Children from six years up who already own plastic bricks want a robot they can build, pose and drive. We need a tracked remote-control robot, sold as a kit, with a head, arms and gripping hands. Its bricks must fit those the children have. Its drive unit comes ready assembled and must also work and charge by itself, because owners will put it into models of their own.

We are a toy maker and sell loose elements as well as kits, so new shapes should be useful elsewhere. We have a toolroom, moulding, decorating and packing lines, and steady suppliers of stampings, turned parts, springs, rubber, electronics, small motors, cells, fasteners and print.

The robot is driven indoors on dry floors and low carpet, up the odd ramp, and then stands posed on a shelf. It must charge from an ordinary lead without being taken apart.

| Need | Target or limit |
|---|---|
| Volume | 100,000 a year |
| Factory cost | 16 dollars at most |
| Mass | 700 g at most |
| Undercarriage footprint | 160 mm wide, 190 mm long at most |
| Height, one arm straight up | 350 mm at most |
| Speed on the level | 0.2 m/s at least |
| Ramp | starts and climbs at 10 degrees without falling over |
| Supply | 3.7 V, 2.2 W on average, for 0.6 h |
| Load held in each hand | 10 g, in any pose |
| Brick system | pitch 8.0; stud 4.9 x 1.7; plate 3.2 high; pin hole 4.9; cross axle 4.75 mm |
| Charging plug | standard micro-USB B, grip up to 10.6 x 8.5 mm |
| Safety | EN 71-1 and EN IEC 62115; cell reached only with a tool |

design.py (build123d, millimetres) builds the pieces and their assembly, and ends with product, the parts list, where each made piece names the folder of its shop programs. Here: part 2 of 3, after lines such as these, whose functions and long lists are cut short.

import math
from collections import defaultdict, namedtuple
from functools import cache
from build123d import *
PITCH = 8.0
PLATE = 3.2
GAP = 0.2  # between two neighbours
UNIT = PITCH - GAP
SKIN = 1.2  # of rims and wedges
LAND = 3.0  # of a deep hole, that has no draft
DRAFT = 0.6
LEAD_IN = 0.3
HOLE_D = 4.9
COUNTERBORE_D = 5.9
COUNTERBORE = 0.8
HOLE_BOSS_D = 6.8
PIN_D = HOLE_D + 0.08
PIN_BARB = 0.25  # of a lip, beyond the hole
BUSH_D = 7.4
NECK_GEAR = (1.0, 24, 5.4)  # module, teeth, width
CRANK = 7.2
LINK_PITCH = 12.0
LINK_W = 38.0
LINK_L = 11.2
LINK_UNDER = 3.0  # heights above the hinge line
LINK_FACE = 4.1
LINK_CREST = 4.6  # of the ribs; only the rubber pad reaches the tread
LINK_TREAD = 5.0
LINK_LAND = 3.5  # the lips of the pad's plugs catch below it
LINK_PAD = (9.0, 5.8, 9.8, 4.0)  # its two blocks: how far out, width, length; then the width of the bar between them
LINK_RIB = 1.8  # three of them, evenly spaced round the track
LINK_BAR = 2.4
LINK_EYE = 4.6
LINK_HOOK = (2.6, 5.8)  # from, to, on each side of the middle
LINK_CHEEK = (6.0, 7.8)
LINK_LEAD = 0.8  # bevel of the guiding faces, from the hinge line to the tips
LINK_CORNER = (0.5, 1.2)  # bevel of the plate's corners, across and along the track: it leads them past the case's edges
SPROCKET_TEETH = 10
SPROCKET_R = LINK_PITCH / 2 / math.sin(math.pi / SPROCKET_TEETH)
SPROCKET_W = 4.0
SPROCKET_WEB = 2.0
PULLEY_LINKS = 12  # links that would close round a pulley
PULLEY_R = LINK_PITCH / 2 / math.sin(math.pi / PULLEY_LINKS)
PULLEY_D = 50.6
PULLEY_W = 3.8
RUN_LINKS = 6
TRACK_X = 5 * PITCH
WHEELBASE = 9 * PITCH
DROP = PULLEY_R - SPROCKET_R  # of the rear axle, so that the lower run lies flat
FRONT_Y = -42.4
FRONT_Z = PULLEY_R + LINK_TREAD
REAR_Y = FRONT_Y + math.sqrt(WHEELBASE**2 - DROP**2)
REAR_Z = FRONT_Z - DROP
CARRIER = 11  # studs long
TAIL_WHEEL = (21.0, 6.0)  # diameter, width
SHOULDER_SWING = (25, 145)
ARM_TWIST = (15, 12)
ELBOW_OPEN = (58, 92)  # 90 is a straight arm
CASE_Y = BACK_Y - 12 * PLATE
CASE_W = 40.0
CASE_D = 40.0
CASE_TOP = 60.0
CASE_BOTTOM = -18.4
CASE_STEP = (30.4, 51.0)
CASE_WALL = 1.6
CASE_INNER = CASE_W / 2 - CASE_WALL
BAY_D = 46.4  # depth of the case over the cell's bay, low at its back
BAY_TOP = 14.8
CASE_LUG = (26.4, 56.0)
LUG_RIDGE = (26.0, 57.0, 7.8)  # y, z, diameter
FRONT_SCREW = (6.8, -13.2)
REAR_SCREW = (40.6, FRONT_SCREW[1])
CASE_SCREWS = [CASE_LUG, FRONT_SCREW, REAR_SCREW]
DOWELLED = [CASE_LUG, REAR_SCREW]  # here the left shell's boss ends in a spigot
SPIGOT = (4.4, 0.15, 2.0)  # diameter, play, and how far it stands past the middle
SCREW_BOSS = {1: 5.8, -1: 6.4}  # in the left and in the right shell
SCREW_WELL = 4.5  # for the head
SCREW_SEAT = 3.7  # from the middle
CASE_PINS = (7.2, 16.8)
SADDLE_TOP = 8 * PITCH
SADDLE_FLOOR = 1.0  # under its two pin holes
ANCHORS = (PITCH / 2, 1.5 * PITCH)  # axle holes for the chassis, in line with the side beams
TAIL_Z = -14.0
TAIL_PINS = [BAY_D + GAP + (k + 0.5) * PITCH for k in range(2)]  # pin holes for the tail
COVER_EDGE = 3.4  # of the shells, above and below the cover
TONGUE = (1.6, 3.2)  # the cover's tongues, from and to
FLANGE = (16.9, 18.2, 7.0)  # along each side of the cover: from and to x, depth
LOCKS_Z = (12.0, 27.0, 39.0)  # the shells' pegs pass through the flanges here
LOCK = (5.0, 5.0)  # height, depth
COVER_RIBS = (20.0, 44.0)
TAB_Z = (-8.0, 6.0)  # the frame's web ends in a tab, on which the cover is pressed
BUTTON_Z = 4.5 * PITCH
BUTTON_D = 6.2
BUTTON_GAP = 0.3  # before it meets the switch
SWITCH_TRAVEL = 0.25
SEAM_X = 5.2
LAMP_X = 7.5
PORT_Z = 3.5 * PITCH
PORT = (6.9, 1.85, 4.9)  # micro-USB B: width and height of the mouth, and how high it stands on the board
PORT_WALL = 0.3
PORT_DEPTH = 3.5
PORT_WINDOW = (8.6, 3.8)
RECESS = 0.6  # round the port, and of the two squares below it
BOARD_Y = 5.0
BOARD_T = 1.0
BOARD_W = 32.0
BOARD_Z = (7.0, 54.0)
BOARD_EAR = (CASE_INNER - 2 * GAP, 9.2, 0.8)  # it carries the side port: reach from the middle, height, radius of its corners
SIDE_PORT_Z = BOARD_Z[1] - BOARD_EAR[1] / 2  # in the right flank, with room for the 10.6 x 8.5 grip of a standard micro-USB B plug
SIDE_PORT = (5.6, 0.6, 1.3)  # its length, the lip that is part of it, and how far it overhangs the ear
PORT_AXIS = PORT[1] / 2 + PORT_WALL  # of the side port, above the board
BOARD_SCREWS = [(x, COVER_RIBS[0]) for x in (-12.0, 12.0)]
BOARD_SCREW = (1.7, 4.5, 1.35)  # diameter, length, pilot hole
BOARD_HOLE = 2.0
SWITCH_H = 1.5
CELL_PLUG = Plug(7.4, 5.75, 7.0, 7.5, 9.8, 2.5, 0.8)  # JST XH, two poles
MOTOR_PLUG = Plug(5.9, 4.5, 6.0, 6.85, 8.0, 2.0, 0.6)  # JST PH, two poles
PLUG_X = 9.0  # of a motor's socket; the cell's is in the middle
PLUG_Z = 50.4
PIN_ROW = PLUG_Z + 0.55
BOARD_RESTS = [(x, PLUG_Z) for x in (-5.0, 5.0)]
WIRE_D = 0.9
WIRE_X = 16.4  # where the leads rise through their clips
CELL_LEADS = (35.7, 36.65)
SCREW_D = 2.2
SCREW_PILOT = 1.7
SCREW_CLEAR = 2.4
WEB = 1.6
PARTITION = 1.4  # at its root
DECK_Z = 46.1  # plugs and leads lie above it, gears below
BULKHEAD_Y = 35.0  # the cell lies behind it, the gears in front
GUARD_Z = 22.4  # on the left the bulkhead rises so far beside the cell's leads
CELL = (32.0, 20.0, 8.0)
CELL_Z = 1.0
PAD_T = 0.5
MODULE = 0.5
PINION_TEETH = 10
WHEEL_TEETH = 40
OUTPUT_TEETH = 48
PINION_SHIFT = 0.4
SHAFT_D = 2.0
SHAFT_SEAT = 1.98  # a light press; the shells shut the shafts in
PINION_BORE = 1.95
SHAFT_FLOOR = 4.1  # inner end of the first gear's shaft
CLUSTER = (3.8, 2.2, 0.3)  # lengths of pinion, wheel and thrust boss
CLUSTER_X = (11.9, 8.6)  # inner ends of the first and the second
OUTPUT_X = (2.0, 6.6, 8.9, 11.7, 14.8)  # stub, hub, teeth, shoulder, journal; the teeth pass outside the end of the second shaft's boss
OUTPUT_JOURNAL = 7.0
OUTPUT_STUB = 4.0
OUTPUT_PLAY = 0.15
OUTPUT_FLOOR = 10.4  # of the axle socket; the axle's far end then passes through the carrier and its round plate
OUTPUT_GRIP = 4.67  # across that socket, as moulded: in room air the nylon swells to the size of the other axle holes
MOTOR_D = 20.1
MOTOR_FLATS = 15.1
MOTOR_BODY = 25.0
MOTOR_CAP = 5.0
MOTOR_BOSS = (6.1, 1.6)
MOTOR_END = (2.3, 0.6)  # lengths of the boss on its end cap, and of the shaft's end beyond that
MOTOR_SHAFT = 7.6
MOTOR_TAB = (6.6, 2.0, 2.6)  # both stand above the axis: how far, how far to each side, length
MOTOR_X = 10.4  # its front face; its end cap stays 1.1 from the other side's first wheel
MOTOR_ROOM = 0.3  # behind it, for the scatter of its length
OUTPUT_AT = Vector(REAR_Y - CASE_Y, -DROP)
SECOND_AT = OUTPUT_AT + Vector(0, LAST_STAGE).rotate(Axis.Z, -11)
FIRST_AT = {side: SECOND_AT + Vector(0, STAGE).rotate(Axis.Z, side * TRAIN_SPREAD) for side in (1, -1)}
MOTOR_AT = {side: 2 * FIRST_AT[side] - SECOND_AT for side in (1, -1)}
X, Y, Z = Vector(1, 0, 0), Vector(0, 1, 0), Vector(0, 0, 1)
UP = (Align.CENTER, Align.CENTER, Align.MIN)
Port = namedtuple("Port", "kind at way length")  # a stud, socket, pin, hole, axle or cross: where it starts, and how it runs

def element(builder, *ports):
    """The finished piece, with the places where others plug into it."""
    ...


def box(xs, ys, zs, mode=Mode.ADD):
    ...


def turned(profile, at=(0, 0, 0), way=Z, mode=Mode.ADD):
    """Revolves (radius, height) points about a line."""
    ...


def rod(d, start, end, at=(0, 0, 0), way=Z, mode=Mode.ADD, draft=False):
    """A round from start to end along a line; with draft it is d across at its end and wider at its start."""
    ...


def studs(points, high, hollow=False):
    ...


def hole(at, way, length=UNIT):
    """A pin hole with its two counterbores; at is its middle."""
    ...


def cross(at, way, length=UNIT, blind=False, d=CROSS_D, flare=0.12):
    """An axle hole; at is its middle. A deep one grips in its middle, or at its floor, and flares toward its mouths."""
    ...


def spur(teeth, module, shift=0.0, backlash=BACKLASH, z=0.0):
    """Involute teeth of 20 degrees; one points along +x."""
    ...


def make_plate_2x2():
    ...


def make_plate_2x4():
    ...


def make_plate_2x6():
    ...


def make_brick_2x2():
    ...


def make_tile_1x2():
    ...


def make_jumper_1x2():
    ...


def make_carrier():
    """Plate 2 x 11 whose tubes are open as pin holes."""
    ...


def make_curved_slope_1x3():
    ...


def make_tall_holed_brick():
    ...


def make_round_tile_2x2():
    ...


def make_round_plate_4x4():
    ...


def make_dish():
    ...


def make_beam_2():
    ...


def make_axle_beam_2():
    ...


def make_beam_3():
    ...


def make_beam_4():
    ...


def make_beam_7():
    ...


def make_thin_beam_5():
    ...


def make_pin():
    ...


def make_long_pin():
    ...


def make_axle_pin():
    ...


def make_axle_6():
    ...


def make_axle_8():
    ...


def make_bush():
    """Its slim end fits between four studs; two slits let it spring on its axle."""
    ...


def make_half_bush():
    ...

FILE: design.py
@cache
def make_neck_gear():
    module, teeth, wide = NECK_GEAR
    with BuildPart() as piece:
        extrude(spur(teeth, module, backlash=0.15), wide / 2, both=True)
        for way in (1, -1):
            with BuildSketch(Plane.XY.offset(way)) as recess:
                Circle(module * teeth / 2 - 2.6)
                Rectangle(module * teeth, HOLE_BOSS_D, mode=Mode.SUBTRACT)
            extrude(recess.sketch, way * wide, mode=Mode.SUBTRACT)
        holes = [cross((x, 0, 0), Z, wide) for x in (-CRANK, 0, CRANK)]
    return element(piece, holes)


# ======================================================================== running gear

def pad_outline(play=0.0):
    """What the rubber pad covers of its link: a block over each hole, and a bar between them."""
    out, wide, long, bar = LINK_PAD
    with BuildSketch(Plane.XY.offset(LINK_FACE)) as outline:
        with GridLocations(2 * out, 0, 2, 1):
            Rectangle(wide + 2 * play, long + 2 * play)
        Rectangle(2 * out, bar + 2 * play)
    return outline.sketch


@cache
def make_track_link():
    """x across the track, z outward from the hinge line; the bar lies at +y and the hooks at -y."""
    hinge, half, end, eye = LINK_PITCH / 2, LINK_W / 2, LINK_L / 2, LINK_EYE / 2
    notch, tongue = hinge - 1.6, hinge + 1.35
    across, along = LINK_CORNER
    edge = [(half - across, -end), (half, along - end), (half, end - along), (half - across, end)]
    with BuildPart() as piece:
        with BuildSketch(Plane.XY.offset(LINK_UNDER)):
            Polygon(*edge, *[(-x, -y) for x, y in edge], align=None)
            with Locations((0, notch + 2)):
                Rectangle(2 * LINK_CHEEK[0], 4, mode=Mode.SUBTRACT)
            with Locations((0, 2 - tongue)):
                Rectangle(2 * LINK_HOOK[1], 4)
        extrude(amount=LINK_FACE - LINK_UNDER)
        high = LINK_CREST - LINK_FACE
        with BuildSketch(Plane.YZ):  # ribs
            with Locations((0, LINK_FACE)), GridLocations(LINK_PITCH / 3, 0, 3, 1):
                Trapezoid(LINK_RIB, high, 72, align=(Align.CENTER, Align.MIN))
        extrude(amount=half - 0.4, both=True)
        with BuildSketch(Plane.XZ):  # their ends are bevelled
            for side in (1, -1):
                Polygon(*[(side * (half - 0.4), LINK_FACE), (side * (half - 0.4), LINK_CREST), (side * (half - 0.4 - 2 * high), LINK_CREST)][::side], align=None)
        extrude(amount=end, both=True, mode=Mode.SUBTRACT)
        box((-LINK_CHEEK[0], LINK_CHEEK[0]), (LINK_PITCH / 3 - LINK_RIB / 2, end), (LINK_FACE, LINK_TREAD), Mode.SUBTRACT)
        extrude(pad_outline(GAP), LINK_TREAD - LINK_FACE, mode=Mode.SUBTRACT)  # seat for the rubber pad
        for side in (1, -1):
            rod(HOLE_D, LINK_UNDER, LINK_TREAD, (side * PITCH, 0, 0), mode=Mode.SUBTRACT)
            rod(COUNTERBORE_D, LINK_UNDER, LINK_LAND, (side * PITCH, 0, 0), mode=Mode.SUBTRACT)
            with BuildSketch(Plane.YZ.offset(side * LINK_CHEEK[0])):
                with Locations((hinge, 0)):
                    Circle(eye)
                Polygon((hinge - eye, 0), (end, 0), (end, LINK_UNDER), (hinge - eye, LINK_UNDER), align=None)
            extrude(amount=side * (LINK_CHEEK[1] - LINK_CHEEK[0]))
            with BuildSketch(Plane.YZ.offset(side * LINK_HOOK[0])):
                Polygon((-tongue, 0), (eye - hinge, 0), (eye - hinge, LINK_UNDER), (-tongue, LINK_UNDER), align=None)
                with Locations((-hinge, 0)):
                    Circle(eye)
                    Circle(LINK_BAR / 2 + 0.1, mode=Mode.SUBTRACT)
                    Polygon((-1.04, 0), (-1.04, -1.1), (-1.5, -eye), (1.5, -eye), (1.04, -1.1), (1.04, 0), align=None, mode=Mode.SUBTRACT)
            extrude(amount=side * (LINK_HOOK[1] - LINK_HOOK[0]))
            # bevels lead the hooks over the sprocket's rim, and the cheeks between the pulleys and past the thin beam
            for face, lead in ((LINK_HOOK[0], LINK_LEAD), (LINK_CHEEK[1], -LINK_LEAD)):
                with BuildSketch(Plane.XZ):
                    Polygon((side * face, 0), (side * face, -2 * eye), (side * (face + 2 * lead), -2 * eye), align=None)
                extrude(amount=LINK_PITCH, both=True, mode=Mode.SUBTRACT)
        rod(LINK_BAR, -LINK_CHEEK[0], LINK_CHEEK[0], (0, hinge, 0), X)
    return element(piece)


@cache
def make_track_pad():
    """Of rubber, in the frame of its link; the lips of its two plugs spring out behind the link's holes."""
    r, lip, low = PIN_D / 2, HOLE_D / 2 + PIN_BARB, LINK_UNDER + 0.1
    with BuildPart() as piece:
        extrude(pad_outline(), LINK_TREAD - LINK_FACE)
        for side in (1, -1):
            turned([(0, low), (r - 0.3, low), (lip, low + 0.2), (lip, LINK_LAND), (r, LINK_LAND), (r, LINK_FACE + 0.1), (0, LINK_FACE + 0.1)], (side * PITCH, 0, 0))
    return element(piece)


@cache
def make_sprocket():
    """A pocket for a link's bar lies on +x."""
    seat, hub = LINK_BAR / 2 + 0.1, 2 * PITCH - GAP
    with BuildPart() as piece:
        with BuildSketch():
            Circle(SPROCKET_R + 1.5)
            with PolarLocations(SPROCKET_R, SPROCKET_TEETH):
                Circle(seat, mode=Mode.SUBTRACT)
                Polygon((-0.7, -1.09), (3, -3.6), (3, 3.6), (-0.7, 1.09), align=None, mode=Mode.SUBTRACT)
            with PolarLocations(10.6, 5):
                Circle(4.6, mode=Mode.SUBTRACT)
        extrude(amount=SPROCKET_W / 2, both=True)
        for way in (1, -1):
            rod(2 * (SPROCKET_R - 3.2), SPROCKET_WEB / 2, SPROCKET_W, way=Z * way, mode=Mode.SUBTRACT)
            rod(BUSH_D, 0, hub / 2, way=Z * way, draft=True)
        grip = cross((0, 0, 0), Z, hub)
    return element(piece, grip)


@cache
def make_pulley():
    r = PULLEY_D / 2
    with BuildPart() as piece:
        with BuildSketch():
            Circle(r)
            Circle(r - 2.6, mode=Mode.SUBTRACT)
            SlotCenterToCenter(2 * PITCH, UNIT + 0.4)
        extrude(amount=PULLEY_W / 2, both=True)
        with BuildSketch():
            Circle(14.4)
            Circle(11.8, mode=Mode.SUBTRACT)
            for angle in (45, -45):
                Rectangle(PULLEY_D - 3, 3.0, rotation=angle)
        extrude(amount=1.3, both=True)
        holes = [hole((x, 0, 0), Z, PULLEY_W) for x in (-PITCH, 0, PITCH)]
    return element(piece, holes)


@cache
def make_tail_wheel():
    """Its tread is crowned, so that it slides sideways in a turn."""
    r, wide = (size / 2 for size in TAIL_WHEEL)
    half = [(0, UNIT / 2), (BUSH_D / 2, UNIT / 2), (BUSH_D / 2 + 0.05, SKIN / 2), (r - SKIN - 0.25, SKIN / 2), (r - SKIN - 0.2, wide), (r - 0.3, wide), (r, 1.0)]
    with BuildPart() as piece:
        turned(half + [(radius, -height) for radius, height in half[::-1]])
        grip = cross((0, 0, 0), Z)
    return element(piece, grip)


# ======================================================================== drive case, in its own frame

def pillar(side, at, d, start, end, mode=Mode.ADD):
    """A drafted round along x on that side; it is d across at its end."""
    rod(d, start, end, (0, *tuple(at)[:2]), X * side, mode, draft=True)


def case_outline(inset, front):
    step_y, step_z = CASE_STEP
    with BuildSketch(Plane.YZ) as outline:
        Polygon((front, CASE_BOTTOM + inset), (BAY_D - inset, CASE_BOTTOM + inset), (BAY_D - inset, BAY_TOP - inset), (CASE_D - inset, BAY_TOP - inset),
                (CASE_D - inset, step_z - inset), (step_y - inset, step_z - inset), (step_y - inset, CASE_TOP - inset), (front, CASE_TOP - inset), align=None)
        fillet([v for v in vertices() if v.X > 1 and (v.Y < 0 or v.Y > step_z)], 4.0 - inset)
    return outline.sketch


def rib(side, ys, zs, end=0.0):
    """Stands on the side wall and thins toward the middle."""
    with BuildSketch(Plane.YZ.offset(side * CASE_INNER)) as foot:
        with Locations((sum(ys) / 2, sum(zs) / 2)):
            Rectangle(abs(ys[1] - ys[0]), abs(zs[1] - zs[0]))
    extrude(foot.sketch, side * (end - CASE_INNER), taper=DRAFT)


def screw_boss(side, at):
    """The left one takes the thread and the right one the head. Between the lower ones lies the frame's web."""
    half, face, dowelled = CASE_W / 2, 0 if at == CASE_LUG else WEB / 2, at in DOWELLED
    spigot, play, past = SPIGOT
    pillar(side, at, SCREW_BOSS[side], CASE_INNER, face)
    if side > 0:
        if dowelled:
            turned([(0, -past), (spigot / 2 - LEAD_IN, -past), (spigot / 2, LEAD_IN - past), (spigot / 2, face), (0, face)], (0, *at), X)
        pillar(side, at, SCREW_PILOT, -past if dowelled else face, PITCH, Mode.SUBTRACT)
        if at == CASE_LUG:
            pillar(side, at, HOLE_BOSS_D + 0.2, CASE_INNER, half - PITCH - SKIN)
            pillar(side, at, HOLE_D, half, half - PITCH, Mode.SUBTRACT)
            pillar(side, at, COUNTERBORE_D, half, half - COUNTERBORE, Mode.SUBTRACT)
        else:
            pillar(side, at, 2.8, half, PITCH + SKIN, Mode.SUBTRACT)
    else:
        if dowelled:
            rod(spigot + play, 0, past + 0.1, (0, *at), -X, Mode.SUBTRACT)
        pillar(side, at, SCREW_WELL, half, SCREW_SEAT, Mode.SUBTRACT)
        rod(SCREW_CLEAR, 0, half, (0, *at), -X, Mode.SUBTRACT)


def shell(side):
    """One half of the case, open to the middle and to the front."""
    half, low, high, out = CASE_W / 2, CASE_BOTTOM + CASE_WALL, CASE_TOP - CASE_WALL, X * side
    with BuildPart() as piece:
        extrude(case_outline(0, 0), side * half, taper=DRAFT)
        pillar(side, LUG_RIDGE, LUG_RIDGE[2], 0, half)
        with BuildSketch(Plane.YZ):  # lug for the tail
            with BuildLine():
                root, tip, r = BAY_D - 4, TAIL_PINS[1], UNIT / 2
                Polyline((tip, TAIL_Z + r), (TAIL_PINS[0] + r, TAIL_Z + r), (root, TAIL_Z + 2 * PITCH), (root, TAIL_Z - r), (tip, TAIL_Z - r))
                ThreePointArc((tip, TAIL_Z - r), (tip + r, TAIL_Z), (tip, TAIL_Z + r))
            make_face()
        extrude(amount=UNIT / 2, dir=out, taper=DRAFT)
        tail = [hole((0, y, TAIL_Z), X) for y in TAIL_PINS]
        extrude(case_outline(CASE_WALL, -2), side * CASE_INNER, taper=DRAFT, mode=Mode.SUBTRACT)
        # the cover lies on the side wall's edge; channels take its tongues, and pegs lock its flange
        box((0, side * CASE_W), (-1, CASE_WALL), (CASE_BOTTOM + COVER_EDGE, CASE_TOP - COVER_EDGE), Mode.SUBTRACT)
        for wall, way in ((CASE_BOTTOM, 1), (CASE_TOP, -1)):
            for ys in ((0.25, TONGUE[0]), (TONGUE[1], TONGUE[1] + 1.4)):
                rib(side, ys, (wall + way * 0.6, wall + way * COVER_EDGE))
        for z in LOCKS_Z:
            rib(side, (CASE_WALL + 0.8, LOCK[1]), (z - LOCK[0] / 2, z + LOCK[0] / 2), FLANGE[0] - 0.4)
        with BuildSketch(Plane.YZ):  # saddle for the torso; its pin holes are blind
            with Locations((sum(CASE_PINS) / 2, (CASE_TOP + SADDLE_TOP - 1.1) / 2)):
                Rectangle(CASE_PINS[1] - CASE_PINS[0] + PITCH + 0.8, SADDLE_TOP - CASE_TOP + 0.9)
        extrude(amount=side * 4.0, taper=DRAFT)
        for y in CASE_PINS:
            rib(side, (y - 3.9, y + 3.9), (SADDLE_TOP - PITCH - 0.3 - SADDLE_FLOOR, high + 0.6))
        pins = [hole((0, y, SADDLE_TOP - PITCH / 2), Z) for y in CASE_PINS]
        with BuildSketch(Plane.YZ.offset(side * CASE_INNER)) as anchor:  # block for the chassis' tie beam
            with Locations((sum(ANCHORS) / 2, 0)):
                SlotCenterToCenter(PITCH, UNIT)
        for end in (3 * PITCH - GAP / 2, 2 * PITCH - SKIN):
            extrude(anchor.sketch, side * (end - CASE_INNER), taper=DRAFT)
        anchors = [cross((side * (2.5 * PITCH - 0.05), y, 0), out, PITCH - 0.1, blind=True) for y in ANCHORS]
        for y, z in (FRONT_SCREW, REAR_SCREW):  # webs from the lower screw bosses to the walls
            rib(side, (y - 2.4, y + 2.4), (low - 0.6, z - 1.4), WEB / 2)
        rib(side, (REAR_SCREW[0] + 1.6, BAY_D - 1), (low - 0.2, REAR_SCREW[1] + 2.2), WEB / 2)
        pillar(side, OUTPUT_AT, OUTPUT_JOURNAL + 3.6, CASE_INNER, OUTPUT_X[4] + 0.2)
        pillar(side, OUTPUT_AT, OUTPUT_JOURNAL + OUTPUT_PLAY, OUTPUT_X[4], half, Mode.SUBTRACT)
        pillar(side, SECOND_AT, 3.4, CASE_INNER, CLUSTER_X[1] + sum(CLUSTER) + 0.2)  # keeps the second gear on its shaft
        behind = MOTOR_BODY + MOTOR_END[0] + MOTOR_ROOM - MOTOR_X  # a ring backs the other side's motor and leaves its shaft free
        pillar(side, MOTOR_AT[-side], MOTOR_BOSS[0], CASE_INNER, behind)
        pillar(side, MOTOR_AT[-side], SHAFT_D + 1.4, behind, CASE_INNER, Mode.SUBTRACT)
        for at in CASE_SCREWS:
            screw_boss(side, at)
        if side < 0:  # window for the side port, shut in front by the cover's edge
            wide, tall = PORT_WINDOW
            box((-CASE_W, -CASE_INNER), (0, BOARD_Y - PORT_AXIS + tall / 2), (SIDE_PORT_Z - wide / 2, SIDE_PORT_Z + wide / 2), Mode.SUBTRACT)
    return element(piece, pins, tail, anchors)


@cache
def make_left_shell():
    return shell(1)


@cache
def make_right_shell():
    return shell(-1)


@cache
def make_front_cover():
    """x across, y up and z forward from the front face."""
    half, low, high = CASE_W / 2 - GAP / 2, CASE_BOTTOM + COVER_EDGE + 0.1, CASE_TOP - COVER_EDGE - 0.1
    inner, outer, deep = FLANGE
    rows = lambda *numbers: [(n + 0.5) * PITCH for n in numbers]
    with BuildPart() as piece:
        with BuildSketch():
            with Locations((0, (low + high) / 2)):
                Rectangle(2 * half, high - low)
            with GridLocations(2 * half, 0, 2, 1):  # notches for the shells' anchor blocks
                Rectangle(2 * (half - 2 * PITCH + SKIN + 0.1), PITCH, mode=Mode.SUBTRACT)
        extrude(amount=-CASE_WALL)
        for edge, way in ((low, -1), (high, 1)):
            box((-outer, outer), (edge - way * 1.4, edge + way * 1.4), (-TONGUE[1] - 0.03, 0.03 - TONGUE[0]))
        with BuildSketch(Plane.XY.offset(-CASE_WALL)):  # flanges
            with Locations((0, sum(BOARD_Z) / 2 - 1)), GridLocations(inner + outer, 0, 2, 1):
                Rectangle(outer - inner, BOARD_Z[1] - BOARD_Z[0] + 1)
        extrude(amount=CASE_WALL - deep, taper=DRAFT)
        for y in LOCKS_Z:
            box((-half, half), (y - LOCK[0] / 2 - 0.1, y + LOCK[0] / 2 + 0.1), (-LOCK[1] - 0.05, -CASE_WALL), Mode.SUBTRACT)
        box((-half, 0), (BOARD_Z[1] - BOARD_EAR[1] - 1.5 * GAP, BOARD_Z[1]), (-deep, -CASE_WALL), Mode.SUBTRACT)  # the right one ends below the board's ear
        for y in COVER_RIBS:
            box((-inner - 0.4, inner + 0.4), (y - 0.5, y + 0.5), (-2 * CASE_WALL, -CASE_WALL))
        with BuildSketch(Plane.XY.offset(-CASE_WALL)):  # a socket holds it on the frame's tab until the shells close
            with Locations((0, sum(TAB_Z) / 2)):
                Rectangle(WEB + 2 * SKIN, TAB_Z[1] - TAB_Z[0] + 2 * SKIN)
                Rectangle(WEB - 0.06, TAB_Z[1] - TAB_Z[0] - 0.06, mode=Mode.SUBTRACT)
        extrude(amount=-LAND)
        rim = faces(Select.LAST).sort_by(Axis.Z)[0]
        chamfer(rim.inner_wires()[0].edges(), LEAD_IN)
        with BuildSketch():
            with Locations((0, PORT_Z)):
                RectangleRounded(12, 6.4, 2)
            with Locations((0, *rows(1))), GridLocations(4 * PITCH, 0, 2, 1):
                Rectangle(3.0, 3.4)
        extrude(amount=-RECESS, mode=Mode.SUBTRACT)
        with BuildSketch(Plane.XZ.offset(-BUTTON_Z)):  # seams beside the button
            with GridLocations(2 * SEAM_X, 0, 2, 1):
                Polygon((-0.2, 0), (0, -0.2), (0.2, 0), align=None)
        extrude(amount=PITCH / 2, both=True, mode=Mode.SUBTRACT)
        top = studs([(x * PITCH, y) for x in (-0.5, 0.5) for y in rows(5, 6)] + [(x * PITCH, y) for x in (-1.5, -0.5, 0.5, 1.5) for y in rows(-1, 0)], 0)
        top += studs([(x * PITCH, y) for x in (-1, 0, 1) for y in rows(1, 2)] + [(x * PITCH, y) for x in (-2, 2) for y in rows(2, 3, 4)], 0)
        top += studs([(x * PITCH, y) for x in (-2, 2) for y in rows(5, 6)], 0, hollow=True)
        with BuildSketch():
            with Locations((0, BUTTON_Z)):
                Circle(BUTTON_D / 2 + 0.15)
                with GridLocations(2 * LAMP_X, 0, 2, 1):
                    Rectangle(1.4, 4.0)
            with Locations((0, PORT_Z)):
                RectangleRounded(*PORT_WINDOW, 0.8)  # micro-USB B
        extrude(amount=-CASE_WALL, mode=Mode.SUBTRACT)
        for x, y in BOARD_SCREWS:
            rod(2.4 * BOARD_SCREW[0], -CASE_WALL, -BOARD_Y, (x, y, 0), draft=True)
            rod(BOARD_SCREW[2], -BOARD_Y, -1.0, (x, y, 0), mode=Mode.SUBTRACT)
        for x, y in BOARD_RESTS:  # they take the push of the plugs
            rod(1.8, -CASE_WALL, -BOARD_Y, (x, y, 0), draft=True)
    return element(piece, top)


def motor_pocket(side):
    """A motor is pushed in from the far side; its round faces grip near the front."""
    centre, seat, half = MOTOR_AT[side], MOTOR_D / 2 - 0.04, MOTOR_FLATS / 2 + 0.45
    with BuildPart(mode=Mode.PRIVATE) as pocket:
        turned([(0, -1), (seat + 0.18, -1), (seat, MOTOR_X - 1.6), (seat, MOTOR_X), (0, MOTOR_X)], (0, centre.X, centre.Y), X * side)
        box((-CASE_W, CASE_W), (centre.X - half, centre.X + half), (0, CASE_TOP), Mode.INTERSECT)
    return pocket.part


def wire_clip(side, ys, z):
    """A notch in the end of a partition whose top is at z; the leads are pressed into it."""
    first, last = min(ys) - WIRE_D / 2 - 0.05, max(ys) + WIRE_D / 2 + 0.05
    corners = [(WIRE_X - WIRE_D, first), (CASE_INNER, first - 0.05), (CASE_INNER, last + 0.05), (WIRE_X - WIRE_D, last)]
    with BuildSketch(Plane.XY.offset(z)) as notch:
        Polygon(*[(side * x, y) for x, y in corners][::side], align=None)
    extrude(notch.sketch, -PARTITION, mode=Mode.SUBTRACT)


def tabs_y(side):
    return [MOTOR_AT[side].X + way * MOTOR_TAB[1] for way in (-1, 1)]


@cache
def make_gear_frame():
    """The middle web with the two motor cradles and the shaft bosses. Its deck and its bulkhead part the gears from the leads and from the cell."""
    front, back, low = MOTOR_AT[1].X - MOTOR_FLATS / 2 + 0.15, CASE_D - CASE_WALL - 0.1, CASE_BOTTOM + CASE_WALL + 0.1
    prop, nose, bay_back = BOARD_Y + BOARD_T + 0.1, CASE_WALL + 0.1, BAY_D - CASE_WALL - 0.1  # the web backs the board and the cover
    floor, roof = CELL_Z - CELL[1] / 2 - 0.6, CELL_Z + CELL[1] / 2 + 0.8
    cradle, flats = MOTOR_D / 2 + 1.4, MOTOR_FLATS - 0.3
    with BuildPart() as piece:
        with BuildSketch(Plane.YZ):
            Polygon((5.0, low), (bay_back, low), (bay_back, floor), (BULKHEAD_Y, floor), (BULKHEAD_Y, roof), (back - GAP, roof), (back - GAP, DECK_Z - 0.6), (prop, DECK_Z - 0.6), (prop, DECK_Z - 3), (front, DECK_Z - 4),
                    (front, 25), (prop, 24), (prop, TAB_Z[1]), (nose, TAB_Z[1]), (nose, TAB_Z[0]), (5.0, TAB_Z[0]), (5.0, -9.6), (4.0, -10.6), (4.0, -14.4), (5.0, -14.8), align=None)
            fillet([v for v in vertices() if v.X > CASE_D and v.Y < floor - 1], 2.4)
        extrude(amount=WEB / 2, both=True)
        for side in (1, -1):
            with BuildSketch(Plane.YZ) as outer:
                with Locations(MOTOR_AT[side]):
                    Circle(cradle)
                    Rectangle(flats, 2 * cradle + 1, mode=Mode.INTERSECT)
                    Rectangle(flats, DECK_Z - MOTOR_AT[side].Y - 0.4, align=(Align.CENTER, Align.MIN))
            extrude(outer.sketch, MOTOR_X + SKIN, X * side, taper=DRAFT)
            with BuildSketch(Plane.YZ) as partitions:
                with Locations((back, DECK_Z)):
                    Rectangle(back - front + 0.1, PARTITION, align=Align.MAX)
                with Locations((BULKHEAD_Y - PARTITION, low)):
                    Rectangle(PARTITION, (GUARD_Z if side > 0 else roof + PARTITION) - low, align=Align.MIN)
                with Locations((BULKHEAD_Y, roof)):
                    Rectangle(back - BULKHEAD_Y, PARTITION, align=Align.MIN)
            for face in partitions.sketch.faces():
                extrude(face, CASE_INNER - GAP, X * side, taper=DRAFT)
            for y in tabs_y(-side):
                wire_clip(side, [y], DECK_Z)
            pillar(side, FIRST_AT[side], 4.4, 0, CLUSTER_X[0] - 0.2)
            pillar(side, SECOND_AT, 4.6, 0, CLUSTER_X[1] - 0.2)
            pillar(side, OUTPUT_AT, OUTPUT_STUB + 2.8, 0, OUTPUT_X[1] - 0.2)
        for top in (roof + PARTITION, DECK_Z):
            wire_clip(1, CELL_LEADS, top)
        for side in (1, -1):
            add(motor_pocket(side), mode=Mode.SUBTRACT)
            rod(MOTOR_BOSS[0] + 0.1, 0, CASE_INNER, (0, MOTOR_AT[side].X, MOTOR_AT[side].Y), X * side, Mode.SUBTRACT)
            for at, start, mouth in ((FIRST_AT[side], SHAFT_FLOOR, CLUSTER_X[0]), (SECOND_AT, 0, CLUSTER_X[1])):
                rod(SHAFT_SEAT, start, mouth, (0, at.X, at.Y), X * side, Mode.SUBTRACT)
                pillar(side, at, SHAFT_SEAT, mouth, start + 1.6, Mode.SUBTRACT)
            pillar(side, FIRST_AT[side], 1.6, -WEB, SHAFT_FLOOR - 1.2, Mode.SUBTRACT)
            pillar(side, OUTPUT_AT, OUTPUT_STUB + OUTPUT_PLAY, OUTPUT_X[1], 0, Mode.SUBTRACT)
        for at, d in ((FRONT_SCREW, SCREW_CLEAR), (REAR_SCREW, SPIGOT[0] + SPIGOT[1])):
            rod(d, -WEB, WEB, (0, *at), X, Mode.SUBTRACT)
    return element(piece)


@cache
def make_pinion():
    with BuildPart() as piece:
        extrude(spur(PINION_TEETH, MODULE, PINION_SHIFT), 3.0)
        rod(PINION_BORE, 0, 3.0, mode=Mode.SUBTRACT)
    return element(piece)


@cache
def make_cluster_gear():
    pinion, wheel, boss = CLUSTER
    with BuildPart() as piece:
        extrude(spur(PINION_TEETH, MODULE, PINION_SHIFT), pinion)
        extrude(spur(WHEEL_TEETH, MODULE, -PINION_SHIFT, z=pinion), wheel)
        rod(4.2, pinion, pinion + wheel + boss)
        rod(SHAFT_D + 0.1, 0, sum(CLUSTER), mode=Mode.SUBTRACT)
    return element(piece)


@cache
def make_output_gear():
    """z is measured from the middle of the case."""
    stub, hub, teeth, shoulder, journal = OUTPUT_X
    end = CASE_W / 2 - 0.1
    with BuildPart() as piece:
        extrude(spur(OUTPUT_TEETH, MODULE, -PINION_SHIFT, z=teeth), shoulder - teeth)
        with BuildSketch(Plane.XY.offset(shoulder)):
            Circle(MODULE * OUTPUT_TEETH / 2 - 2.4)
        extrude(amount=-1.6, mode=Mode.SUBTRACT)
        turned([(0, stub), (OUTPUT_STUB / 2 - LEAD_IN, stub), (OUTPUT_STUB / 2, stub + LEAD_IN), (OUTPUT_STUB / 2, hub), (3.4, hub), (3.4, teeth), (4.0, teeth), (3.93, journal),
                (OUTPUT_JOURNAL / 2, journal), (OUTPUT_JOURNAL / 2, end - LEAD_IN), (OUTPUT_JOURNAL / 2 - LEAD_IN, end), (0, end)])
        rod(1.6, stub, OUTPUT_FLOOR - SKIN, mode=Mode.SUBTRACT)
        grip = cross((0, 0, (OUTPUT_FLOOR + end) / 2), Z, end - OUTPUT_FLOOR, blind=True, d=OUTPUT_GRIP, flare=0.07)
    return element(piece, grip)


@cache
def make_power_button():
    """z points out of the case from the front face."""
    tip = SWITCH_H + BUTTON_GAP - BOARD_Y
    with BuildPart() as piece:
        turned([(0, 0.4), (BUTTON_D / 2 - 0.3, 0.4), (BUTTON_D / 2, 0.1), (BUTTON_D / 2, -CASE_WALL), (BUTTON_D / 2 + 0.8, -CASE_WALL), (BUTTON_D / 2 + 0.8, -CASE_WALL - 1),
                (2.2, -CASE_WALL - 1), (2.1, -1.2), (1.0, -1.2), (0.9, tip), (0, tip)])
    return element(piece)


@cache
def make_board():
    """The bare board; its parts face the front cover, and its three sockets stand on its back, above the deck."""
    low, high = BOARD_Z
    reach, tall, radius = BOARD_EAR
    with BuildPart() as piece:
        with BuildSketch():
            with Locations((0, (low + high) / 2)):
                RectangleRounded(BOARD_W, high - low, 1.5)
            with Locations((-reach, high)):
                RectangleRounded(reach, tall, radius, align=(Align.MIN, Align.MAX))
            fillet(vertices().sort_by_distance((-BOARD_W / 2, high - tall, 0))[0], radius)
            with Locations(*BOARD_SCREWS):
                Circle(BOARD_HOLE / 2, mode=Mode.SUBTRACT)
        extrude(amount=BOARD_T)
    return element(piece)

# ---- Bought parts

def can(d, top, length):
    with BuildSketch(Plane.XY.offset(top)) as outline:
        Circle(d / 2)
        Rectangle(d + 1, MOTOR_FLATS + d - MOTOR_D, mode=Mode.INTERSECT)
    extrude(outline.sketch, -length)


@cache
def make_motor():
    """Brushed motor of size 130; its shaft points along +z from the front face."""
    boss, boss_h = MOTOR_BOSS
    with BuildPart() as piece:
        can(MOTOR_D, 0, MOTOR_BODY - MOTOR_CAP)
        fillet(piece.faces().sort_by(Axis.Z)[-1].edges(), 0.5)
        can(MOTOR_D - 1, MOTOR_CAP - MOTOR_BODY, MOTOR_CAP)
        rod(boss, 0, boss_h)
        rod(boss, -MOTOR_BODY - MOTOR_END[0], -MOTOR_BODY)
        rod(SHAFT_D, -MOTOR_BODY - sum(MOTOR_END), -MOTOR_BODY)
        rod(SHAFT_D + 0.04, -2.6, boss_h, mode=Mode.SUBTRACT)
        above, aside, long = MOTOR_TAB
        with Locations((above, 0, -MOTOR_BODY - long / 2)), GridLocations(0, 2 * aside, 1, 2):
            Box(2.0, 0.4, long)
    return element(piece)


@cache
def make_motor_shaft():
    with BuildPart() as piece:
        rod(SHAFT_D, -2.5, MOTOR_SHAFT)
        chamfer(piece.edges().group_by(Axis.Z)[-1], 0.2)
    return element(piece)


@cache
def dowel(length):
    with BuildPart() as piece:
        Cylinder(SHAFT_D / 2, length)
        chamfer(piece.edges().filter_by(GeomType.CIRCLE), 0.2)
    return element(piece)


@cache
def make_short_shaft():
    with BuildPart() as piece:
        with Locations((0, 0, 7)):
            add(dowel(14))
    return element(piece)


@cache
def make_long_shaft():
    with BuildPart() as piece:
        with Locations((0, 0, 14)):
            add(dowel(28))
    return element(piece)


@cache
def make_case_screw():
    r, length = SCREW_D / 2, 9.5
    with BuildPart() as piece:
        turned([(0, -length), (0.2, -length), (r, 1.76 - length), (r, 0), (2.1, 0), (2.1, 1.06), (1.4, 1.83), (0, 1.83)])
        with BuildSketch(Plane.XY.offset(1.83)):
            Rectangle(2.2, 0.5)
            Rectangle(0.5, 2.2)
        extrude(amount=-1.0, mode=Mode.SUBTRACT)
    return element(piece)


@cache
def make_board_screw():
    """Thread-forming screw for plastics, with a flat tip."""
    d, length, _ = BOARD_SCREW
    with BuildPart() as piece:
        turned([(0, -length), (d / 2 - 0.2, -length), (d / 2, 0.2 - length), (d / 2, 0), (1.7, 0), (1.7, 0.7), (1.2, 1.2), (0, 1.2)])
        with BuildSketch(Plane.XY.offset(1.2)):
            Rectangle(1.8, 0.4)
            Rectangle(0.4, 1.8)
        extrude(amount=-0.8, mode=Mode.SUBTRACT)
    return element(piece)


@cache
def make_cell():
    with BuildPart() as piece:
        Box(*CELL, align=UP)
        fillet(piece.edges().filter_by(Axis.X), 2.0)
    return element(piece)


@cache
def make_cell_pad():
    with BuildPart() as piece:
        Box(20, 12, PAD_T, align=UP)
    return element(piece)


@cache
def socket_of(size):
    """It stands on z = 0; a slot in one wall takes its plug's key."""
    with BuildPart() as piece:
        Box(size.wide, size.thick, size.socket, align=UP)
        with BuildSketch(Plane.XY.offset(size.mated - size.long)):
            Rectangle(size.wide - 2 * size.wall, size.thick - 2 * size.wall)
            Rectangle(size.pitch / 2 + GAP, size.thick, align=(Align.CENTER, Align.MIN))
        extrude(amount=size.long, mode=Mode.SUBTRACT)
    return element(piece)


@cache
def plug_of(size):
    """z = 0 is the foot of its socket."""
    with BuildPart() as piece:
        with BuildSketch(Plane.XY.offset(size.mated - size.long)):
            Rectangle(size.wide - 2 * size.wall + 0.04, size.thick - 2 * size.wall + 0.04)
            Rectangle(size.pitch / 2, size.thick / 2, align=(Align.CENTER, Align.MIN))
        extrude(amount=size.long)
        with Locations((0, 0, size.mated - 0.8)):  # flange for the fingers
            Box(size.wide - 0.1, size.thick, 0.8, align=UP)
    return element(piece)


def make_cell_socket():
    return socket_of(CELL_PLUG)


def make_cell_plug():
    return plug_of(CELL_PLUG)


def make_motor_socket():
    return socket_of(MOTOR_PLUG)


def make_motor_plug():
    return plug_of(MOTOR_PLUG)


@cache
def usb_socket(tall, lip=0):
    """Micro-USB B socket, with its tongue; its back lies on z = 0."""
    wide, high, _ = PORT
    with BuildPart() as piece:
        with BuildSketch() as mouth:
            Rectangle(wide, high)
            chamfer(vertices().group_by(Axis.Y)[0], 0.75)
        extrude(offset(mouth.sketch, PORT_WALL, mode=Mode.PRIVATE), tall)
        extrude(mouth.sketch.moved(Location((0, 0, tall))), -PORT_DEPTH - lip, mode=Mode.SUBTRACT)
        box((-2.5, 2.5), (0.05, 0.65), (0, tall - lip - 0.8))
    return element(piece)


def make_charging_socket():
    """It stands upright on the board."""
    return usb_socket(PORT[2])


def make_side_charging_socket():
    """It lies on the board's ear."""
    return usb_socket(*SIDE_PORT[:2])


@cache
def make_switch():
    with BuildPart() as piece:
        Box(5.1, 5.1, SWITCH_H - 0.5, align=UP)
        rod(2.1, SWITCH_H - 0.9 - SWITCH_TRAVEL, SWITCH_H, mode=Mode.SUBTRACT)
    return element(piece)


@cache
def make_switch_plunger():
    with BuildPart() as piece:
        rod(2.0, SWITCH_H - 0.9, SWITCH_H)
    return element(piece)


# ======================================================================== building the kit

Copy = namedtuple("Copy", "name piece make place body ports")
PLUGS = {("stud", "socket"), ("pin", "hole"), ("axle", "cross")}
copies = {}
places = defaultdict(list)  # piece: where each of its copies stands
plugs = {}  # (copy, copy) that grip each other: the kind of plug
lines = defaultdict(list)  # the ports that lie on one line


def mates(copy):
    """The copies that this one plugs into: (copy, own port, the other's port)."""
    found = []
    for own in copy.ports:
        foot = own.at - own.way * own.at.dot(own.way)
        on_line = lines[tuple(round(v + 0.013, 1) for v in foot)]
        for name, other in on_line:
            if name != copy.name and abs(own.way.dot(other.way)) > 0.999 and {(own.kind, other.kind), (other.kind, own.kind)} & PLUGS:
                start, end = sorted((other.at + other.way * run - own.at).dot(own.way) for run in (0, other.length))
                if min(end, own.length) - max(start, 0) > 1:
                    found.append((name, own, other))
        on_line.append((copy.name, own))
    return found


def way_out(own, other):
    """The way in which a piece comes off its mate."""
    if own.kind in ("socket", "stud"):
        return -own.way if own.kind == "stud" else own.way
    apart = (own.at + own.way * own.length / 2 - other.at - other.way * other.length / 2).dot(own.way)
    return own.way if apart > 0 else -own.way


class Build:
    """A part of the model with its own frame, built piece by piece. On side -1 everything is mirrored in the frame's x."""

    def __init__(self, name, body, frame, side=1):
        self.name, self.body, self.frame, self.side, self.steps = name, body, frame, side, []

    def mirrored(self, v):
        return Vector(self.side * Vector(v).X, Vector(v).Y, Vector(v).Z)

    def point(self, at):
        return (self.frame * Location(self.mirrored(at))).position

    def way(self, v):
        return self.point(v) - self.point((0, 0, 0))

    def beyond(self, name, body, at=(0, 0, 0), x=0, y=0, z=0):
        """A frame at a point of this one, turned about its own x, y and z."""
        return Build(name, body, self.frame * Location(self.mirrored(at), (x, self.side * y, self.side * z)), self.side)

    def within(self, body, at=(0, 0, 0), x=0, y=0, z=0):
        """Like beyond, for pieces that go on in the steps of this build."""
        other = self.beyond(self.name, body, at, x, y, z)
        other.steps = self.steps
        return other

    def fit(self, colour, make, at, up=Z, along=X, way=None, body=None, travel=12):
        """Puts a piece in with its z and x along up and along. It comes from way, or as its first mate asks."""
        piece = f"{colour} {make.__name__[5:].replace('_', ' ')}".strip().capitalize()
        plane = Plane(self.point(at), x_dir=self.way(along), z_dir=self.way(up))
        places[piece].append(Location(plane))
        world = lambda v: plane.x_dir * v[0] + plane.y_dir * v[1] + plane.z_dir * v[2]
        ports = [Port(p.kind, plane.origin + world(p.at), world(p.way), p.length) for p in make().ports]
        copy = Copy(f"{piece}-{len(places[piece])}", piece, make, plane, body or self.body, ports)
        copies[copy.name], found = copy, mates(copy)
        plugs.update({(name, copy.name): {own.kind, other.kind} for name, own, other in found})
        placed = {name for step in self.steps for name in names_in(step)}
        found = [way_out(own, other) for name, own, other in found if name in placed]
        self.step([copy.name], self.way(way) if way else found[0] if found else plane.z_dir, travel)
        return copy.name

    def step(self, put, way, travel):
        self.steps.append({"put": put, "from": list(way), "travel": travel} if self.steps else {"put": put})

    def put(self, colour, make, x, y, level, turn=0):
        """Puts an element on the grid: x and y of its middle in studs, level in plates."""
        return self.fit(colour, make, (x * PITCH, y * PITCH, level * PLATE), Z, X.rotate(Axis.Z, turn))

    def pair(self, colour, make, x, y, level, turn=0):
        self.put(colour, make, x, y, level, turn)
        self.put(colour, make, -x, y, level, 180 - turn)

    def sides(self):
        """This build, left and then mirrored."""
        for side in (1, -1):
            other = Build(self.name, self.body, self.frame, side * self.side)
            other.steps = self.steps
            yield other

    def take(self, other, way, travel=30):
        """Puts in a group that was built aside."""
        first = not self.steps
        self.steps.append({"group": other.name, "steps": other.steps})
        self.steps.append({"put": ["@" + other.name]} | ({} if first else {"from": list(self.way(way)), "travel": travel}))


def names_in(step):
    return [name for inner in step["steps"] for name in names_in(inner)] if "group" in step else step["put"]


joints, joins, couples, followers, bends, stops, drives, cables, tools, wheels = ([] for _ in range(10))
SIDES = {1: "left", -1: "right"}
WHITE, GREY, DARK, BLACK, BLUE, RED, ORANGE, YELLOW, TAN, BROWN = "white", "grey", "dark grey", "black", "blue", "red", "orange", "yellow", "tan", "brown"


def hinge(name, on, build, at, axis, moves=None, **more):
    """A hinge at a point of a build; on both sides a positive angle makes the mirrored move."""
    way = build.way(axis) * build.side
    joints.append({"name": name, "type": "hinge", "on": on, "moves": moves or name, "at": list(build.point(at)), "axis": list(way), **more})


def posed(name, on, build, at, axis, holds_by, moves=None):
    """A hinge that is set by hand and stays set by its friction pin or click ring."""
    ends = ENDS.get(name, ())
    more = ({"range": [angle for angle, *_ in ends]} if ends else {}) | ({"after": AFTER[name]} if name in AFTER else {})
    hinge(name, on, build, at, axis, moves, holds_by=list(holds_by), **more)
    stops.extend({"joint": name, "at": angle, "between": pair} for angle, *pair in ends)


# How far each hand-set hinge turns from the pose, and the two pieces that meet there; the neck pans all round.
ENDS = {
    "neck roll": [(-28, "Dark grey side stud brick 1x4-8", "Blue brick 2x4-1"), (42.3, "Black fork-1", "Black axle 2-1")],
    "neck tilt": [(-106.3, "Grey plate 1x8-1", "Black plain pin-1"), (6.6, "Dark grey side stud brick 1x4-8", "Black neck gear-1")],
    "left shoulder": [(-76.7, "Orange cap pin-1", "Orange plate 4x6-1"), (196.1, "Orange cap pin-1", "Blue left wedge-1")],
    "left arm twist": [(-173.7, "Brown axle 2-1", "Grey beam 3-1"), (143.7, "Brown axle 2-1", "Grey beam 3-1")],
    "left outer finger": [(-18.3, "Blue finger-1", "Blue finger-2"), (95, "Blue finger-1", "White knuckle-1")],
    "left inner finger": [(-18.3, "Blue finger-2", "Blue finger-1"), (95, "White knuckle-2", "Blue finger-2")],
    "left thumb": [(-2.8, "Black thumb pad-1", "Blue finger-1"), (132.4, "White connector-1", "Orange plate 2x2-3")],
    "left elbow": [(-108, "Blue curved slope 2x2-3", "Blue bow 1x4-2"), (49.7, "Brown axle 2-1", "Black plate 2x4-1")],
    "right shoulder": [(-196.7, "Orange cap pin-2", "Orange plate 4x6-2"), (76.1, "Orange cap pin-2", "Blue right wedge-1")],
    "right arm twist": [(-169.2, "Brown axle 2-2", "Grey beam 3-2"), (145.2, "Brown axle 2-2", "Grey beam 3-2")],
    "right outer finger": [(-18.3, "Blue finger-3", "Blue finger-4"), (95, "Blue finger-3", "White knuckle-3")],
    "right inner finger": [(-18.3, "Blue finger-4", "Blue finger-3"), (95, "Blue finger-4", "White knuckle-4")],
    "right thumb": [(-24.8, "Black thumb pad-3", "Blue finger-3"), (110.4, "White connector-2", "Orange plate 2x2-4")],
    "right elbow": [(-142.1, "Blue curved slope 2x2-6", "Blue bow 1x4-4"), (15.7, "Brown axle 2-2", "Black plate 2x4-2")],
    "left brow": [(-53.4, "Black brow plate-1", "Lens-1"), (125.1, "Orange tile 1x4-1", "Orange tile 1x4-2")],
    "right brow": [(-53.4, "Black brow plate-2", "Lens-2"), (125.1, "Orange tile 1x4-2", "Orange tile 1x4-1")],
}
# An arm is brought clear of the track and the body before these go through their range.
LEVEL = {side: {f"{name} shoulder": 90 - SHOULDER_SWING[side < 0]} for side, name in SIDES.items()}
AFTER = {
    "left shoulder": {"left elbow": 90 - ELBOW_OPEN[0]},
    "left arm twist": LEVEL[1] | {"left elbow": 90 - ELBOW_OPEN[0]},
    "left elbow": LEVEL[1] | {"left arm twist": 90 - ARM_TWIST[0]},
    "left thumb": LEVEL[1],
    "right elbow": LEVEL[-1] | {"right arm twist": 90 - ARM_TWIST[1]},
}


def meshed(phase, own, teeth, other, other_teeth):
    """The angle of a gear at other, in mesh with one at own that stands at phase."""
    toward = math.degrees(math.atan2((other - own).Y, (other - own).X))
    return toward + 180 + 180 / other_teeth - (phase - toward) * teeth / other_teeth


def build_case():
    """Two motors, each with three spur stages of 76.8 : 1, the cell and the board, between two shells."""
    case = Build("drive case", "frame", Location((0, CASE_Y, FRONT_Z)))
    frame = case.fit("", make_gear_frame, (0, 0, 0))
    on_axis = lambda x, at: (x, at.X, at.Y)
    pointing = lambda angle: Y.rotate(Axis.X, angle)
    through = case.fit("", make_long_shaft, on_axis(-14, SECOND_AT), X, Y, way=X, travel=30)
    joins.append([through, frame, "press"])
    motors, shafts = {}, {}
    for half in case.sides():
        side, name = half.side, SIDES[half.side]
        motors[side] = half.fit("", make_motor, on_axis(MOTOR_X, MOTOR_AT[side]), X, Z, way=-X, travel=30)
        shafts[side] = half.fit("", make_motor_shaft, on_axis(MOTOR_X, MOTOR_AT[side]), X, Z, body=f"{name} rotor")
        case.steps[-2]["put"] += case.steps.pop()["put"]
    for half in case.sides():
        side, name = half.side, SIDES[half.side]
        short = half.fit("", make_short_shaft, on_axis(SHAFT_FLOOR, FIRST_AT[side]), X, Y, way=X, travel=20)
        second_phase = meshed(0, OUTPUT_AT, OUTPUT_TEETH, SECOND_AT, PINION_TEETH)
        first_phase = meshed(second_phase, SECOND_AT, WHEEL_TEETH, FIRST_AT[side], PINION_TEETH)
        pinion_phase = meshed(first_phase, FIRST_AT[side], WHEEL_TEETH, MOTOR_AT[side], PINION_TEETH)
        output = half.fit("", make_output_gear, on_axis(0, OUTPUT_AT), X, Y, way=X, body=f"{name} track")
        second = half.fit("", make_cluster_gear, on_axis(CLUSTER_X[1], SECOND_AT), X, pointing(second_phase), way=X, body=f"{name} second gear")
        first = half.fit("", make_cluster_gear, on_axis(CLUSTER_X[0], FIRST_AT[side]), X, pointing(first_phase), way=X, body=f"{name} first gear")
        pinion = half.fit("", make_pinion, on_axis(MOTOR_X + MOTOR_SHAFT - 3, MOTOR_AT[side]), X, pointing(pinion_phase), way=X, body=f"{name} rotor")
        joins.extend([[motors[side], frame, "press"], [short, frame, "press"], [pinion, shafts[side], "press"]])
        train = [("track", OUTPUT_AT, None, None), ("second gear", SECOND_AT, OUTPUT_TEETH, [second, output]),
                 ("first gear", FIRST_AT[side], WHEEL_TEETH, [first, second]), ("rotor", MOTOR_AT[side], WHEEL_TEETH, [pinion, first])]
        for (part, at, teeth, between), x, before in zip(train, (15, 11, 14, MOTOR_X), [None, *train]):
            hinge(f"{name} {part}", "frame", half, on_axis(x, at), X)
            if before:
                couples.append({"follows": f"{name} {part}", "drive": f"{name} {before[0]}", "ratio": -teeth / PINION_TEETH, "between": between})
        # 0.54 mN m at 9100 rpm and 0.4 A, and 1.8 at the bridge's limit of 1 A; the gears pass 73 %. Speeding up on a slope of 10 degrees asks 0.025 N m.
        drives.append({"joint": f"{name} track", "by": [motors[side], shafts[side]], "rated": 0.03, "peak": 0.1, "speed": 710, "brake": False})
    pad = case.fit("", make_cell_pad, (0, BULKHEAD_Y, CELL_Z), Y, way=Y)
    cell = case.fit("", make_cell, (0, BULKHEAD_Y + PAD_T, CELL_Z), Y, way=Y)

    cover = Build("front cover", "frame", case.frame * Location((0, 0, 0), (90, 0, 0)))
    panel = cover.fit("", make_front_cover, (0, 0, 0))
    button = cover.fit("", make_power_button, (0, BUTTON_Z, 0), way=-Z, body="power button")
    circuit = cover.beyond("circuit", "frame", (0, 0, -BOARD_Y - BOARD_T))
    board = circuit.fit("", make_board, (0, 0, 0))
    switch = circuit.fit("", make_switch, (0, BUTTON_Z, BOARD_T))
    plunger = circuit.fit("", make_switch_plunger, (0, BUTTON_Z, BOARD_T), body="switch plunger")
    circuit.steps[-2]["put"] += circuit.steps.pop()["put"]
    port = circuit.fit("", make_charging_socket, (0, PORT_Z, BOARD_T))
    side_port = circuit.fit("", make_side_charging_socket, (SIDE_PORT[0] - SIDE_PORT[2] - BOARD_EAR[0], SIDE_PORT_Z, BOARD_T + PORT_AXIS), -X, -Y, way=Z)
    outlets = [(0, make_cell_socket, make_cell_plug), (-PLUG_X, make_motor_socket, make_motor_plug), (PLUG_X, make_motor_socket, make_motor_plug)]
    headers = [circuit.fit("", make, (x, PLUG_Z, 0), -Z, X) for x, make, _ in outlets]
    cover.take(circuit, -Z, 12)
    for x, y in BOARD_SCREWS:
        cover.fit("", make_board_screw, (x, y, -BOARD_Y - BOARD_T), -Z, X)
    # all is plugged and its leads are clipped while the frame lies open; then the shells close over it
    case.take(cover, -Y, 20)
    for (x, _, make), header in zip(outlets, headers):
        joins.extend([[header, board, "solder"], [case.fit("", make, (x, BOARD_Y + BOARD_T, PLUG_Z), Y, X, way=Y), header, "press"]])
    left = case.fit("", make_left_shell, (0, 0, 0), way=X, travel=25)
    right = case.fit("", make_right_shell, (0, 0, 0), way=-X, travel=25)
    for y, z in CASE_SCREWS:
        case.fit("", make_case_screw, (-SCREW_SEAT, y, z), -X, Y, travel=30)
    joins.extend([[pad, frame, "glue"], [cell, pad, "glue"], [switch, board, "solder"], [port, board, "solder"], [side_port, board, "solder"], *([panel, other, "press"] for other in (frame, left, right))])
    for name, stroke in (("power button", BUTTON_GAP + SWITCH_TRAVEL), ("switch plunger", SWITCH_TRAVEL)):
        joints.append({"name": name, "type": "slide", "on": "frame", "moves": name, "at": list(case.point((0, 0, BUTTON_Z))), "axis": [0, 1, 0], "range": [0, stroke]})
    followers.append({"joint": "switch plunger", "between": [plunger, button], "toward": -1})
    stops.extend([{"joint": "power button", "at": 0, "between": [button, panel]}, {"joint": "power button", "at": BUTTON_GAP + SWITCH_TRAVEL, "between": [button, plunger]}])

    def lead(colour, *way):
        """A 26 AWG wire through (point, direction) pairs; it ends in its plug on the back of the board."""
        cables.append({"d": WIRE_D, "finish": f"{colour} plastic", "through": [["frame", list(case.point(at)), list(Vector(run).normalized())] for at, run in way]})

    def into(size, x, pole, run):
        """The last stretch of a lead, straight into its plug."""
        return [((x + pole * size.pitch / 2, BOARD_Y + BOARD_T + size.mated + before, PIN_ROW), -Y) for before in (run, 0)]

    def rising(x, y, start, end=DECK_Z - 1):
        """The first stretch of a lead, straight up through its clips."""
        return [((x, y, z), Z) for z in (start, end)]

    tab, bend, lying = MOTOR_AT[1].Y + MOTOR_TAB[0] + 1, 3.2, DECK_Z + 2.2
    near, far = tabs_y(1)
    lead(RED, *rising(-WIRE_X, near, tab, lying), ((-WIRE_X, near + bend, lying + bend), Y), ((bend - WIRE_X, near + 2 * bend, PIN_ROW), X), *into(MOTOR_PLUG, -PLUG_X, -1, 2))
    lead(BLACK, *rising(-WIRE_X, far, tab), ((-WIRE_X, far + bend, lying), Y), ((-12.2, far + 7.4, lying + 1.4), X), *into(MOTOR_PLUG, -PLUG_X, 1, 6))
    near, far = tabs_y(-1)
    lead(RED, *rising(WIRE_X, near, tab), ((WIRE_X, near - bend, lying), -Y), *into(MOTOR_PLUG, PLUG_X, 1, 1))
    lead(BLACK, *rising(WIRE_X, far, tab), ((WIRE_X - bend, far, lying), -X), ((PLUG_X - 1, far - 5.2, lying), -Y), *into(MOTOR_PLUG, PLUG_X, -1, 3))
    for colour, y, pole in zip((RED, BLACK), CELL_LEADS, (1, -1)):
        lead(colour, *rising(WIRE_X, y, CELL_Z + 4), ((WIRE_X - bend, y, lying), -X), ((pole * CELL_PLUG.pitch / 2, y - 9, lying), -Y), *into(CELL_PLUG, 0, pole, 2))
    return case


def hinge_line():
    """(y, z) of the hinges of one track: round the sprocket, along the floor, round the pulleys and back along the top."""
    rear, front = Vector(REAR_Y, REAR_Z), Vector(FRONT_Y, FRONT_Z)
    back = [rear + Vector(0, SPROCKET_R).rotate(Axis.Z, -360 * k / SPROCKET_TEETH) for k in range(SPROCKET_TEETH // 2 + 1)]
    nose = [front + Vector(0, -PULLEY_R).rotate(Axis.Z, -360 * k / PULLEY_LINKS) for k in range(PULLEY_LINKS // 2 + 1)]
    run = lambda a, b: [a + (b - a) * k / RUN_LINKS for k in range(1, RUN_LINKS)]
    top = run(nose[-1], back[0])
    return top[-2:] + back + run(back[-1], nose[0]) + nose + top[:-2]


def build_chassis(robot):
    """The cross member on the case's front studs, the side beams with their ties to the shells, wheels, tracks and outer carriers."""
    nose = robot.within("frame", (0, CASE_Y, FRONT_Z), x=90)
    nose.put(BLUE, make_brick_2x2, 0, 0, 0)
    nose.pair(ORANGE, make_tall_holed_brick, 1.5, 0, 0)
    nose.put(BLUE, make_plate_2x2, 0, 0, 3)
    nose.put(ORANGE, make_plate_2x2, 0, 0, 4)
    nose.put(ORANGE, make_plate_2x4, 0, 0, 5)
    nose.pair(GREY, make_tile_1x2, 0.5, 0, 6, 90)
    nose.pair(GREY, make_tile_1x2, 1.5, 0, 6, 90)
    nose.pair(BLUE, make_curved_slope_1x3, 1, 2.5, 0, 90)  # they leave the front port no room for a plug: the built robot is charged at the side port
    nose.put(WHITE, make_jumper_1x2, 0, 2, 0, 90)
    for half in robot.sides():
        name = SIDES[half.side]
        front = lambda x, back=0: (x * PITCH, FRONT_Y + back * PITCH, FRONT_Z)
        rear = lambda x: (x * PITCH, REAR_Y, REAR_Z)
        side_beam = half.beyond(f"{name} side beam", "frame")
        side_beam.fit(ORANGE, make_beam_7, front(2.5, 3), X, Y)
        spacers = (1.5,) if half.side > 0 else (1.5, 0.5)
        for back in (2, 3):
            side_beam.fit(BLUE, make_pin if half.side > 0 else make_long_pin, front(2 if half.side > 0 else 1.5, back), X, Y, way=-X)
        # a tie beam carries the idlers' load from two pins in the side beam to two in the shell, past the studs
        for back in (5, 6):
            side_beam.fit(BLACK, make_long_pin, front(2.5, back), X, Y, way=-X, travel=20)
        side_beam.fit(BLACK, make_beam_4, front(3.5, 6.5), X, Y, way=X)
        for y in ANCHORS:
            side_beam.fit(BLUE, make_axle_pin, (3 * PITCH, CASE_Y + y, FRONT_Z), -X, Y, way=-X)
        side_beam.fit(BLUE, make_axle_pin, front(2, 1), -X, Y, way=-X)
        for x in spacers:
            side_beam.fit(GREY, make_beam_2, front(x, 2.5), X, Y, way=-X, travel=20)
        side_beam.fit(GREY, make_axle_beam_2, front(1.5, 0.5), X, Y)
        side_beam.fit(YELLOW, make_axle_8, front(5), X, Y, way=X, travel=20)
        side_beam.fit(YELLOW, make_half_bush, front(3.25), X, Y, way=X, travel=50)
        half.take(side_beam, X)

        idler = half.beyond(f"{name} idler", f"{name} idler", front(5), x=50)
        pulley = idler.fit(BLUE, make_pulley, (-1.25 * PITCH, 0, 0), X, Y)
        for y in (-PITCH, PITCH):
            idler.fit(BLACK, make_long_pin, (0, y, 0), X, Y, way=X)
        for x in (-0.5, 0.5):
            idler.fit(ORANGE, make_beam_3, (x * PITCH, 0, 0), X, Y, way=X, travel=20)
        idler.fit(BLUE, make_pulley, (1.25 * PITCH, 0, 0), X, Y, way=X)
        half.take(idler, X, 50)
        hinge(f"{name} idler", "frame", half, front(5), X)

        drive = half.within(f"{name} track")
        drive.fit(BLACK, make_axle_6, (OUTPUT_FLOOR + 3 * PITCH - GAP / 2, REAR_Y, REAR_Z), X, Y, way=X, travel=20)
        drive.fit(ORANGE, make_bush, rear(3.02), X, Y, way=X, travel=40)
        drive.fit(BLACK, make_half_bush, rear(3.76), X, Y, way=X, travel=40)
        sprocket = drive.fit(BLACK, make_sprocket, rear(5), X, Z, way=X, travel=40)
        drive.fit(ORANGE, make_thin_beam_5, rear(6.25), X, Z, way=X, travel=20)

        hinges, links, seats = hinge_line(), [], []
        for a, b in zip(hinges, hinges[1:] + hinges[:1]):
            middle, run = (a + b) / 2, (b - a).normalized()
            outward = Vector(0, -run.Y, run.X)
            seats.append(((half.side * TRACK_X, middle.X, middle.Y), outward))
            links.append(robot.fit("", make_track_link, seats[-1][0], outward, X, way=outward, travel=8))
        # the last link is hooked on hanging down, and swung up until its bar snaps into the first
        robot.steps[-1] = {"put": links[-1:], "turn": {"at": [half.side * TRACK_X, hinges[-1].X, hinges[-1].Y], "axis": [1, 0, 0], "angle": -90},
                           "path": [[0, LINK_EYE, 0], [half.side * 6 * PITCH, 0, 0]]}
        for link, (at, outward) in zip(links, seats):  # the pads are pressed into the closed track
            joins.append([robot.fit("", make_track_pad, at, outward, X, way=outward, travel=8), link, "snap"])
        joins.extend([a, b, "snap"] for a, b in zip(links, links[1:] + links[:1]))
        couples.append({"follows": f"{name} idler", "drive": f"{name} track", "ratio": SPROCKET_TEETH / PULLEY_LINKS, "between": [sprocket, pulley], "belt": links[3]})
        wheels.append([f"{name} idler", pulley])

        # the carrier lies on both axles: y along it to the rear, x outward
        slant = math.degrees(math.asin(DROP / WHEELBASE))
        carrier = half.within("frame", (6.5 * PITCH + 0.1, FRONT_Y, FRONT_Z), x=-slant)
        on_carrier = lambda colour, make, back, level: carrier.fit(colour, make, (level * PLATE, back * PITCH, 0), X, Y, way=X, travel=25)
        on_carrier(GREY, make_carrier, CARRIER / 2 - 1, 0)
        on_carrier(ORANGE, make_round_tile_2x2, 0, 1)
        on_carrier(ORANGE, make_plate_2x6, 4, 1)
        on_carrier(GREY, make_round_plate_4x4, 9, 1)
        on_carrier(WHITE, make_dish, 9, 2)
        half.fit(ORANGE, make_bush, (6.5 * PITCH + 0.1 + 2 * PLATE + UNIT / 2, FRONT_Y, FRONT_Z), X, Z, way=X, travel=20)
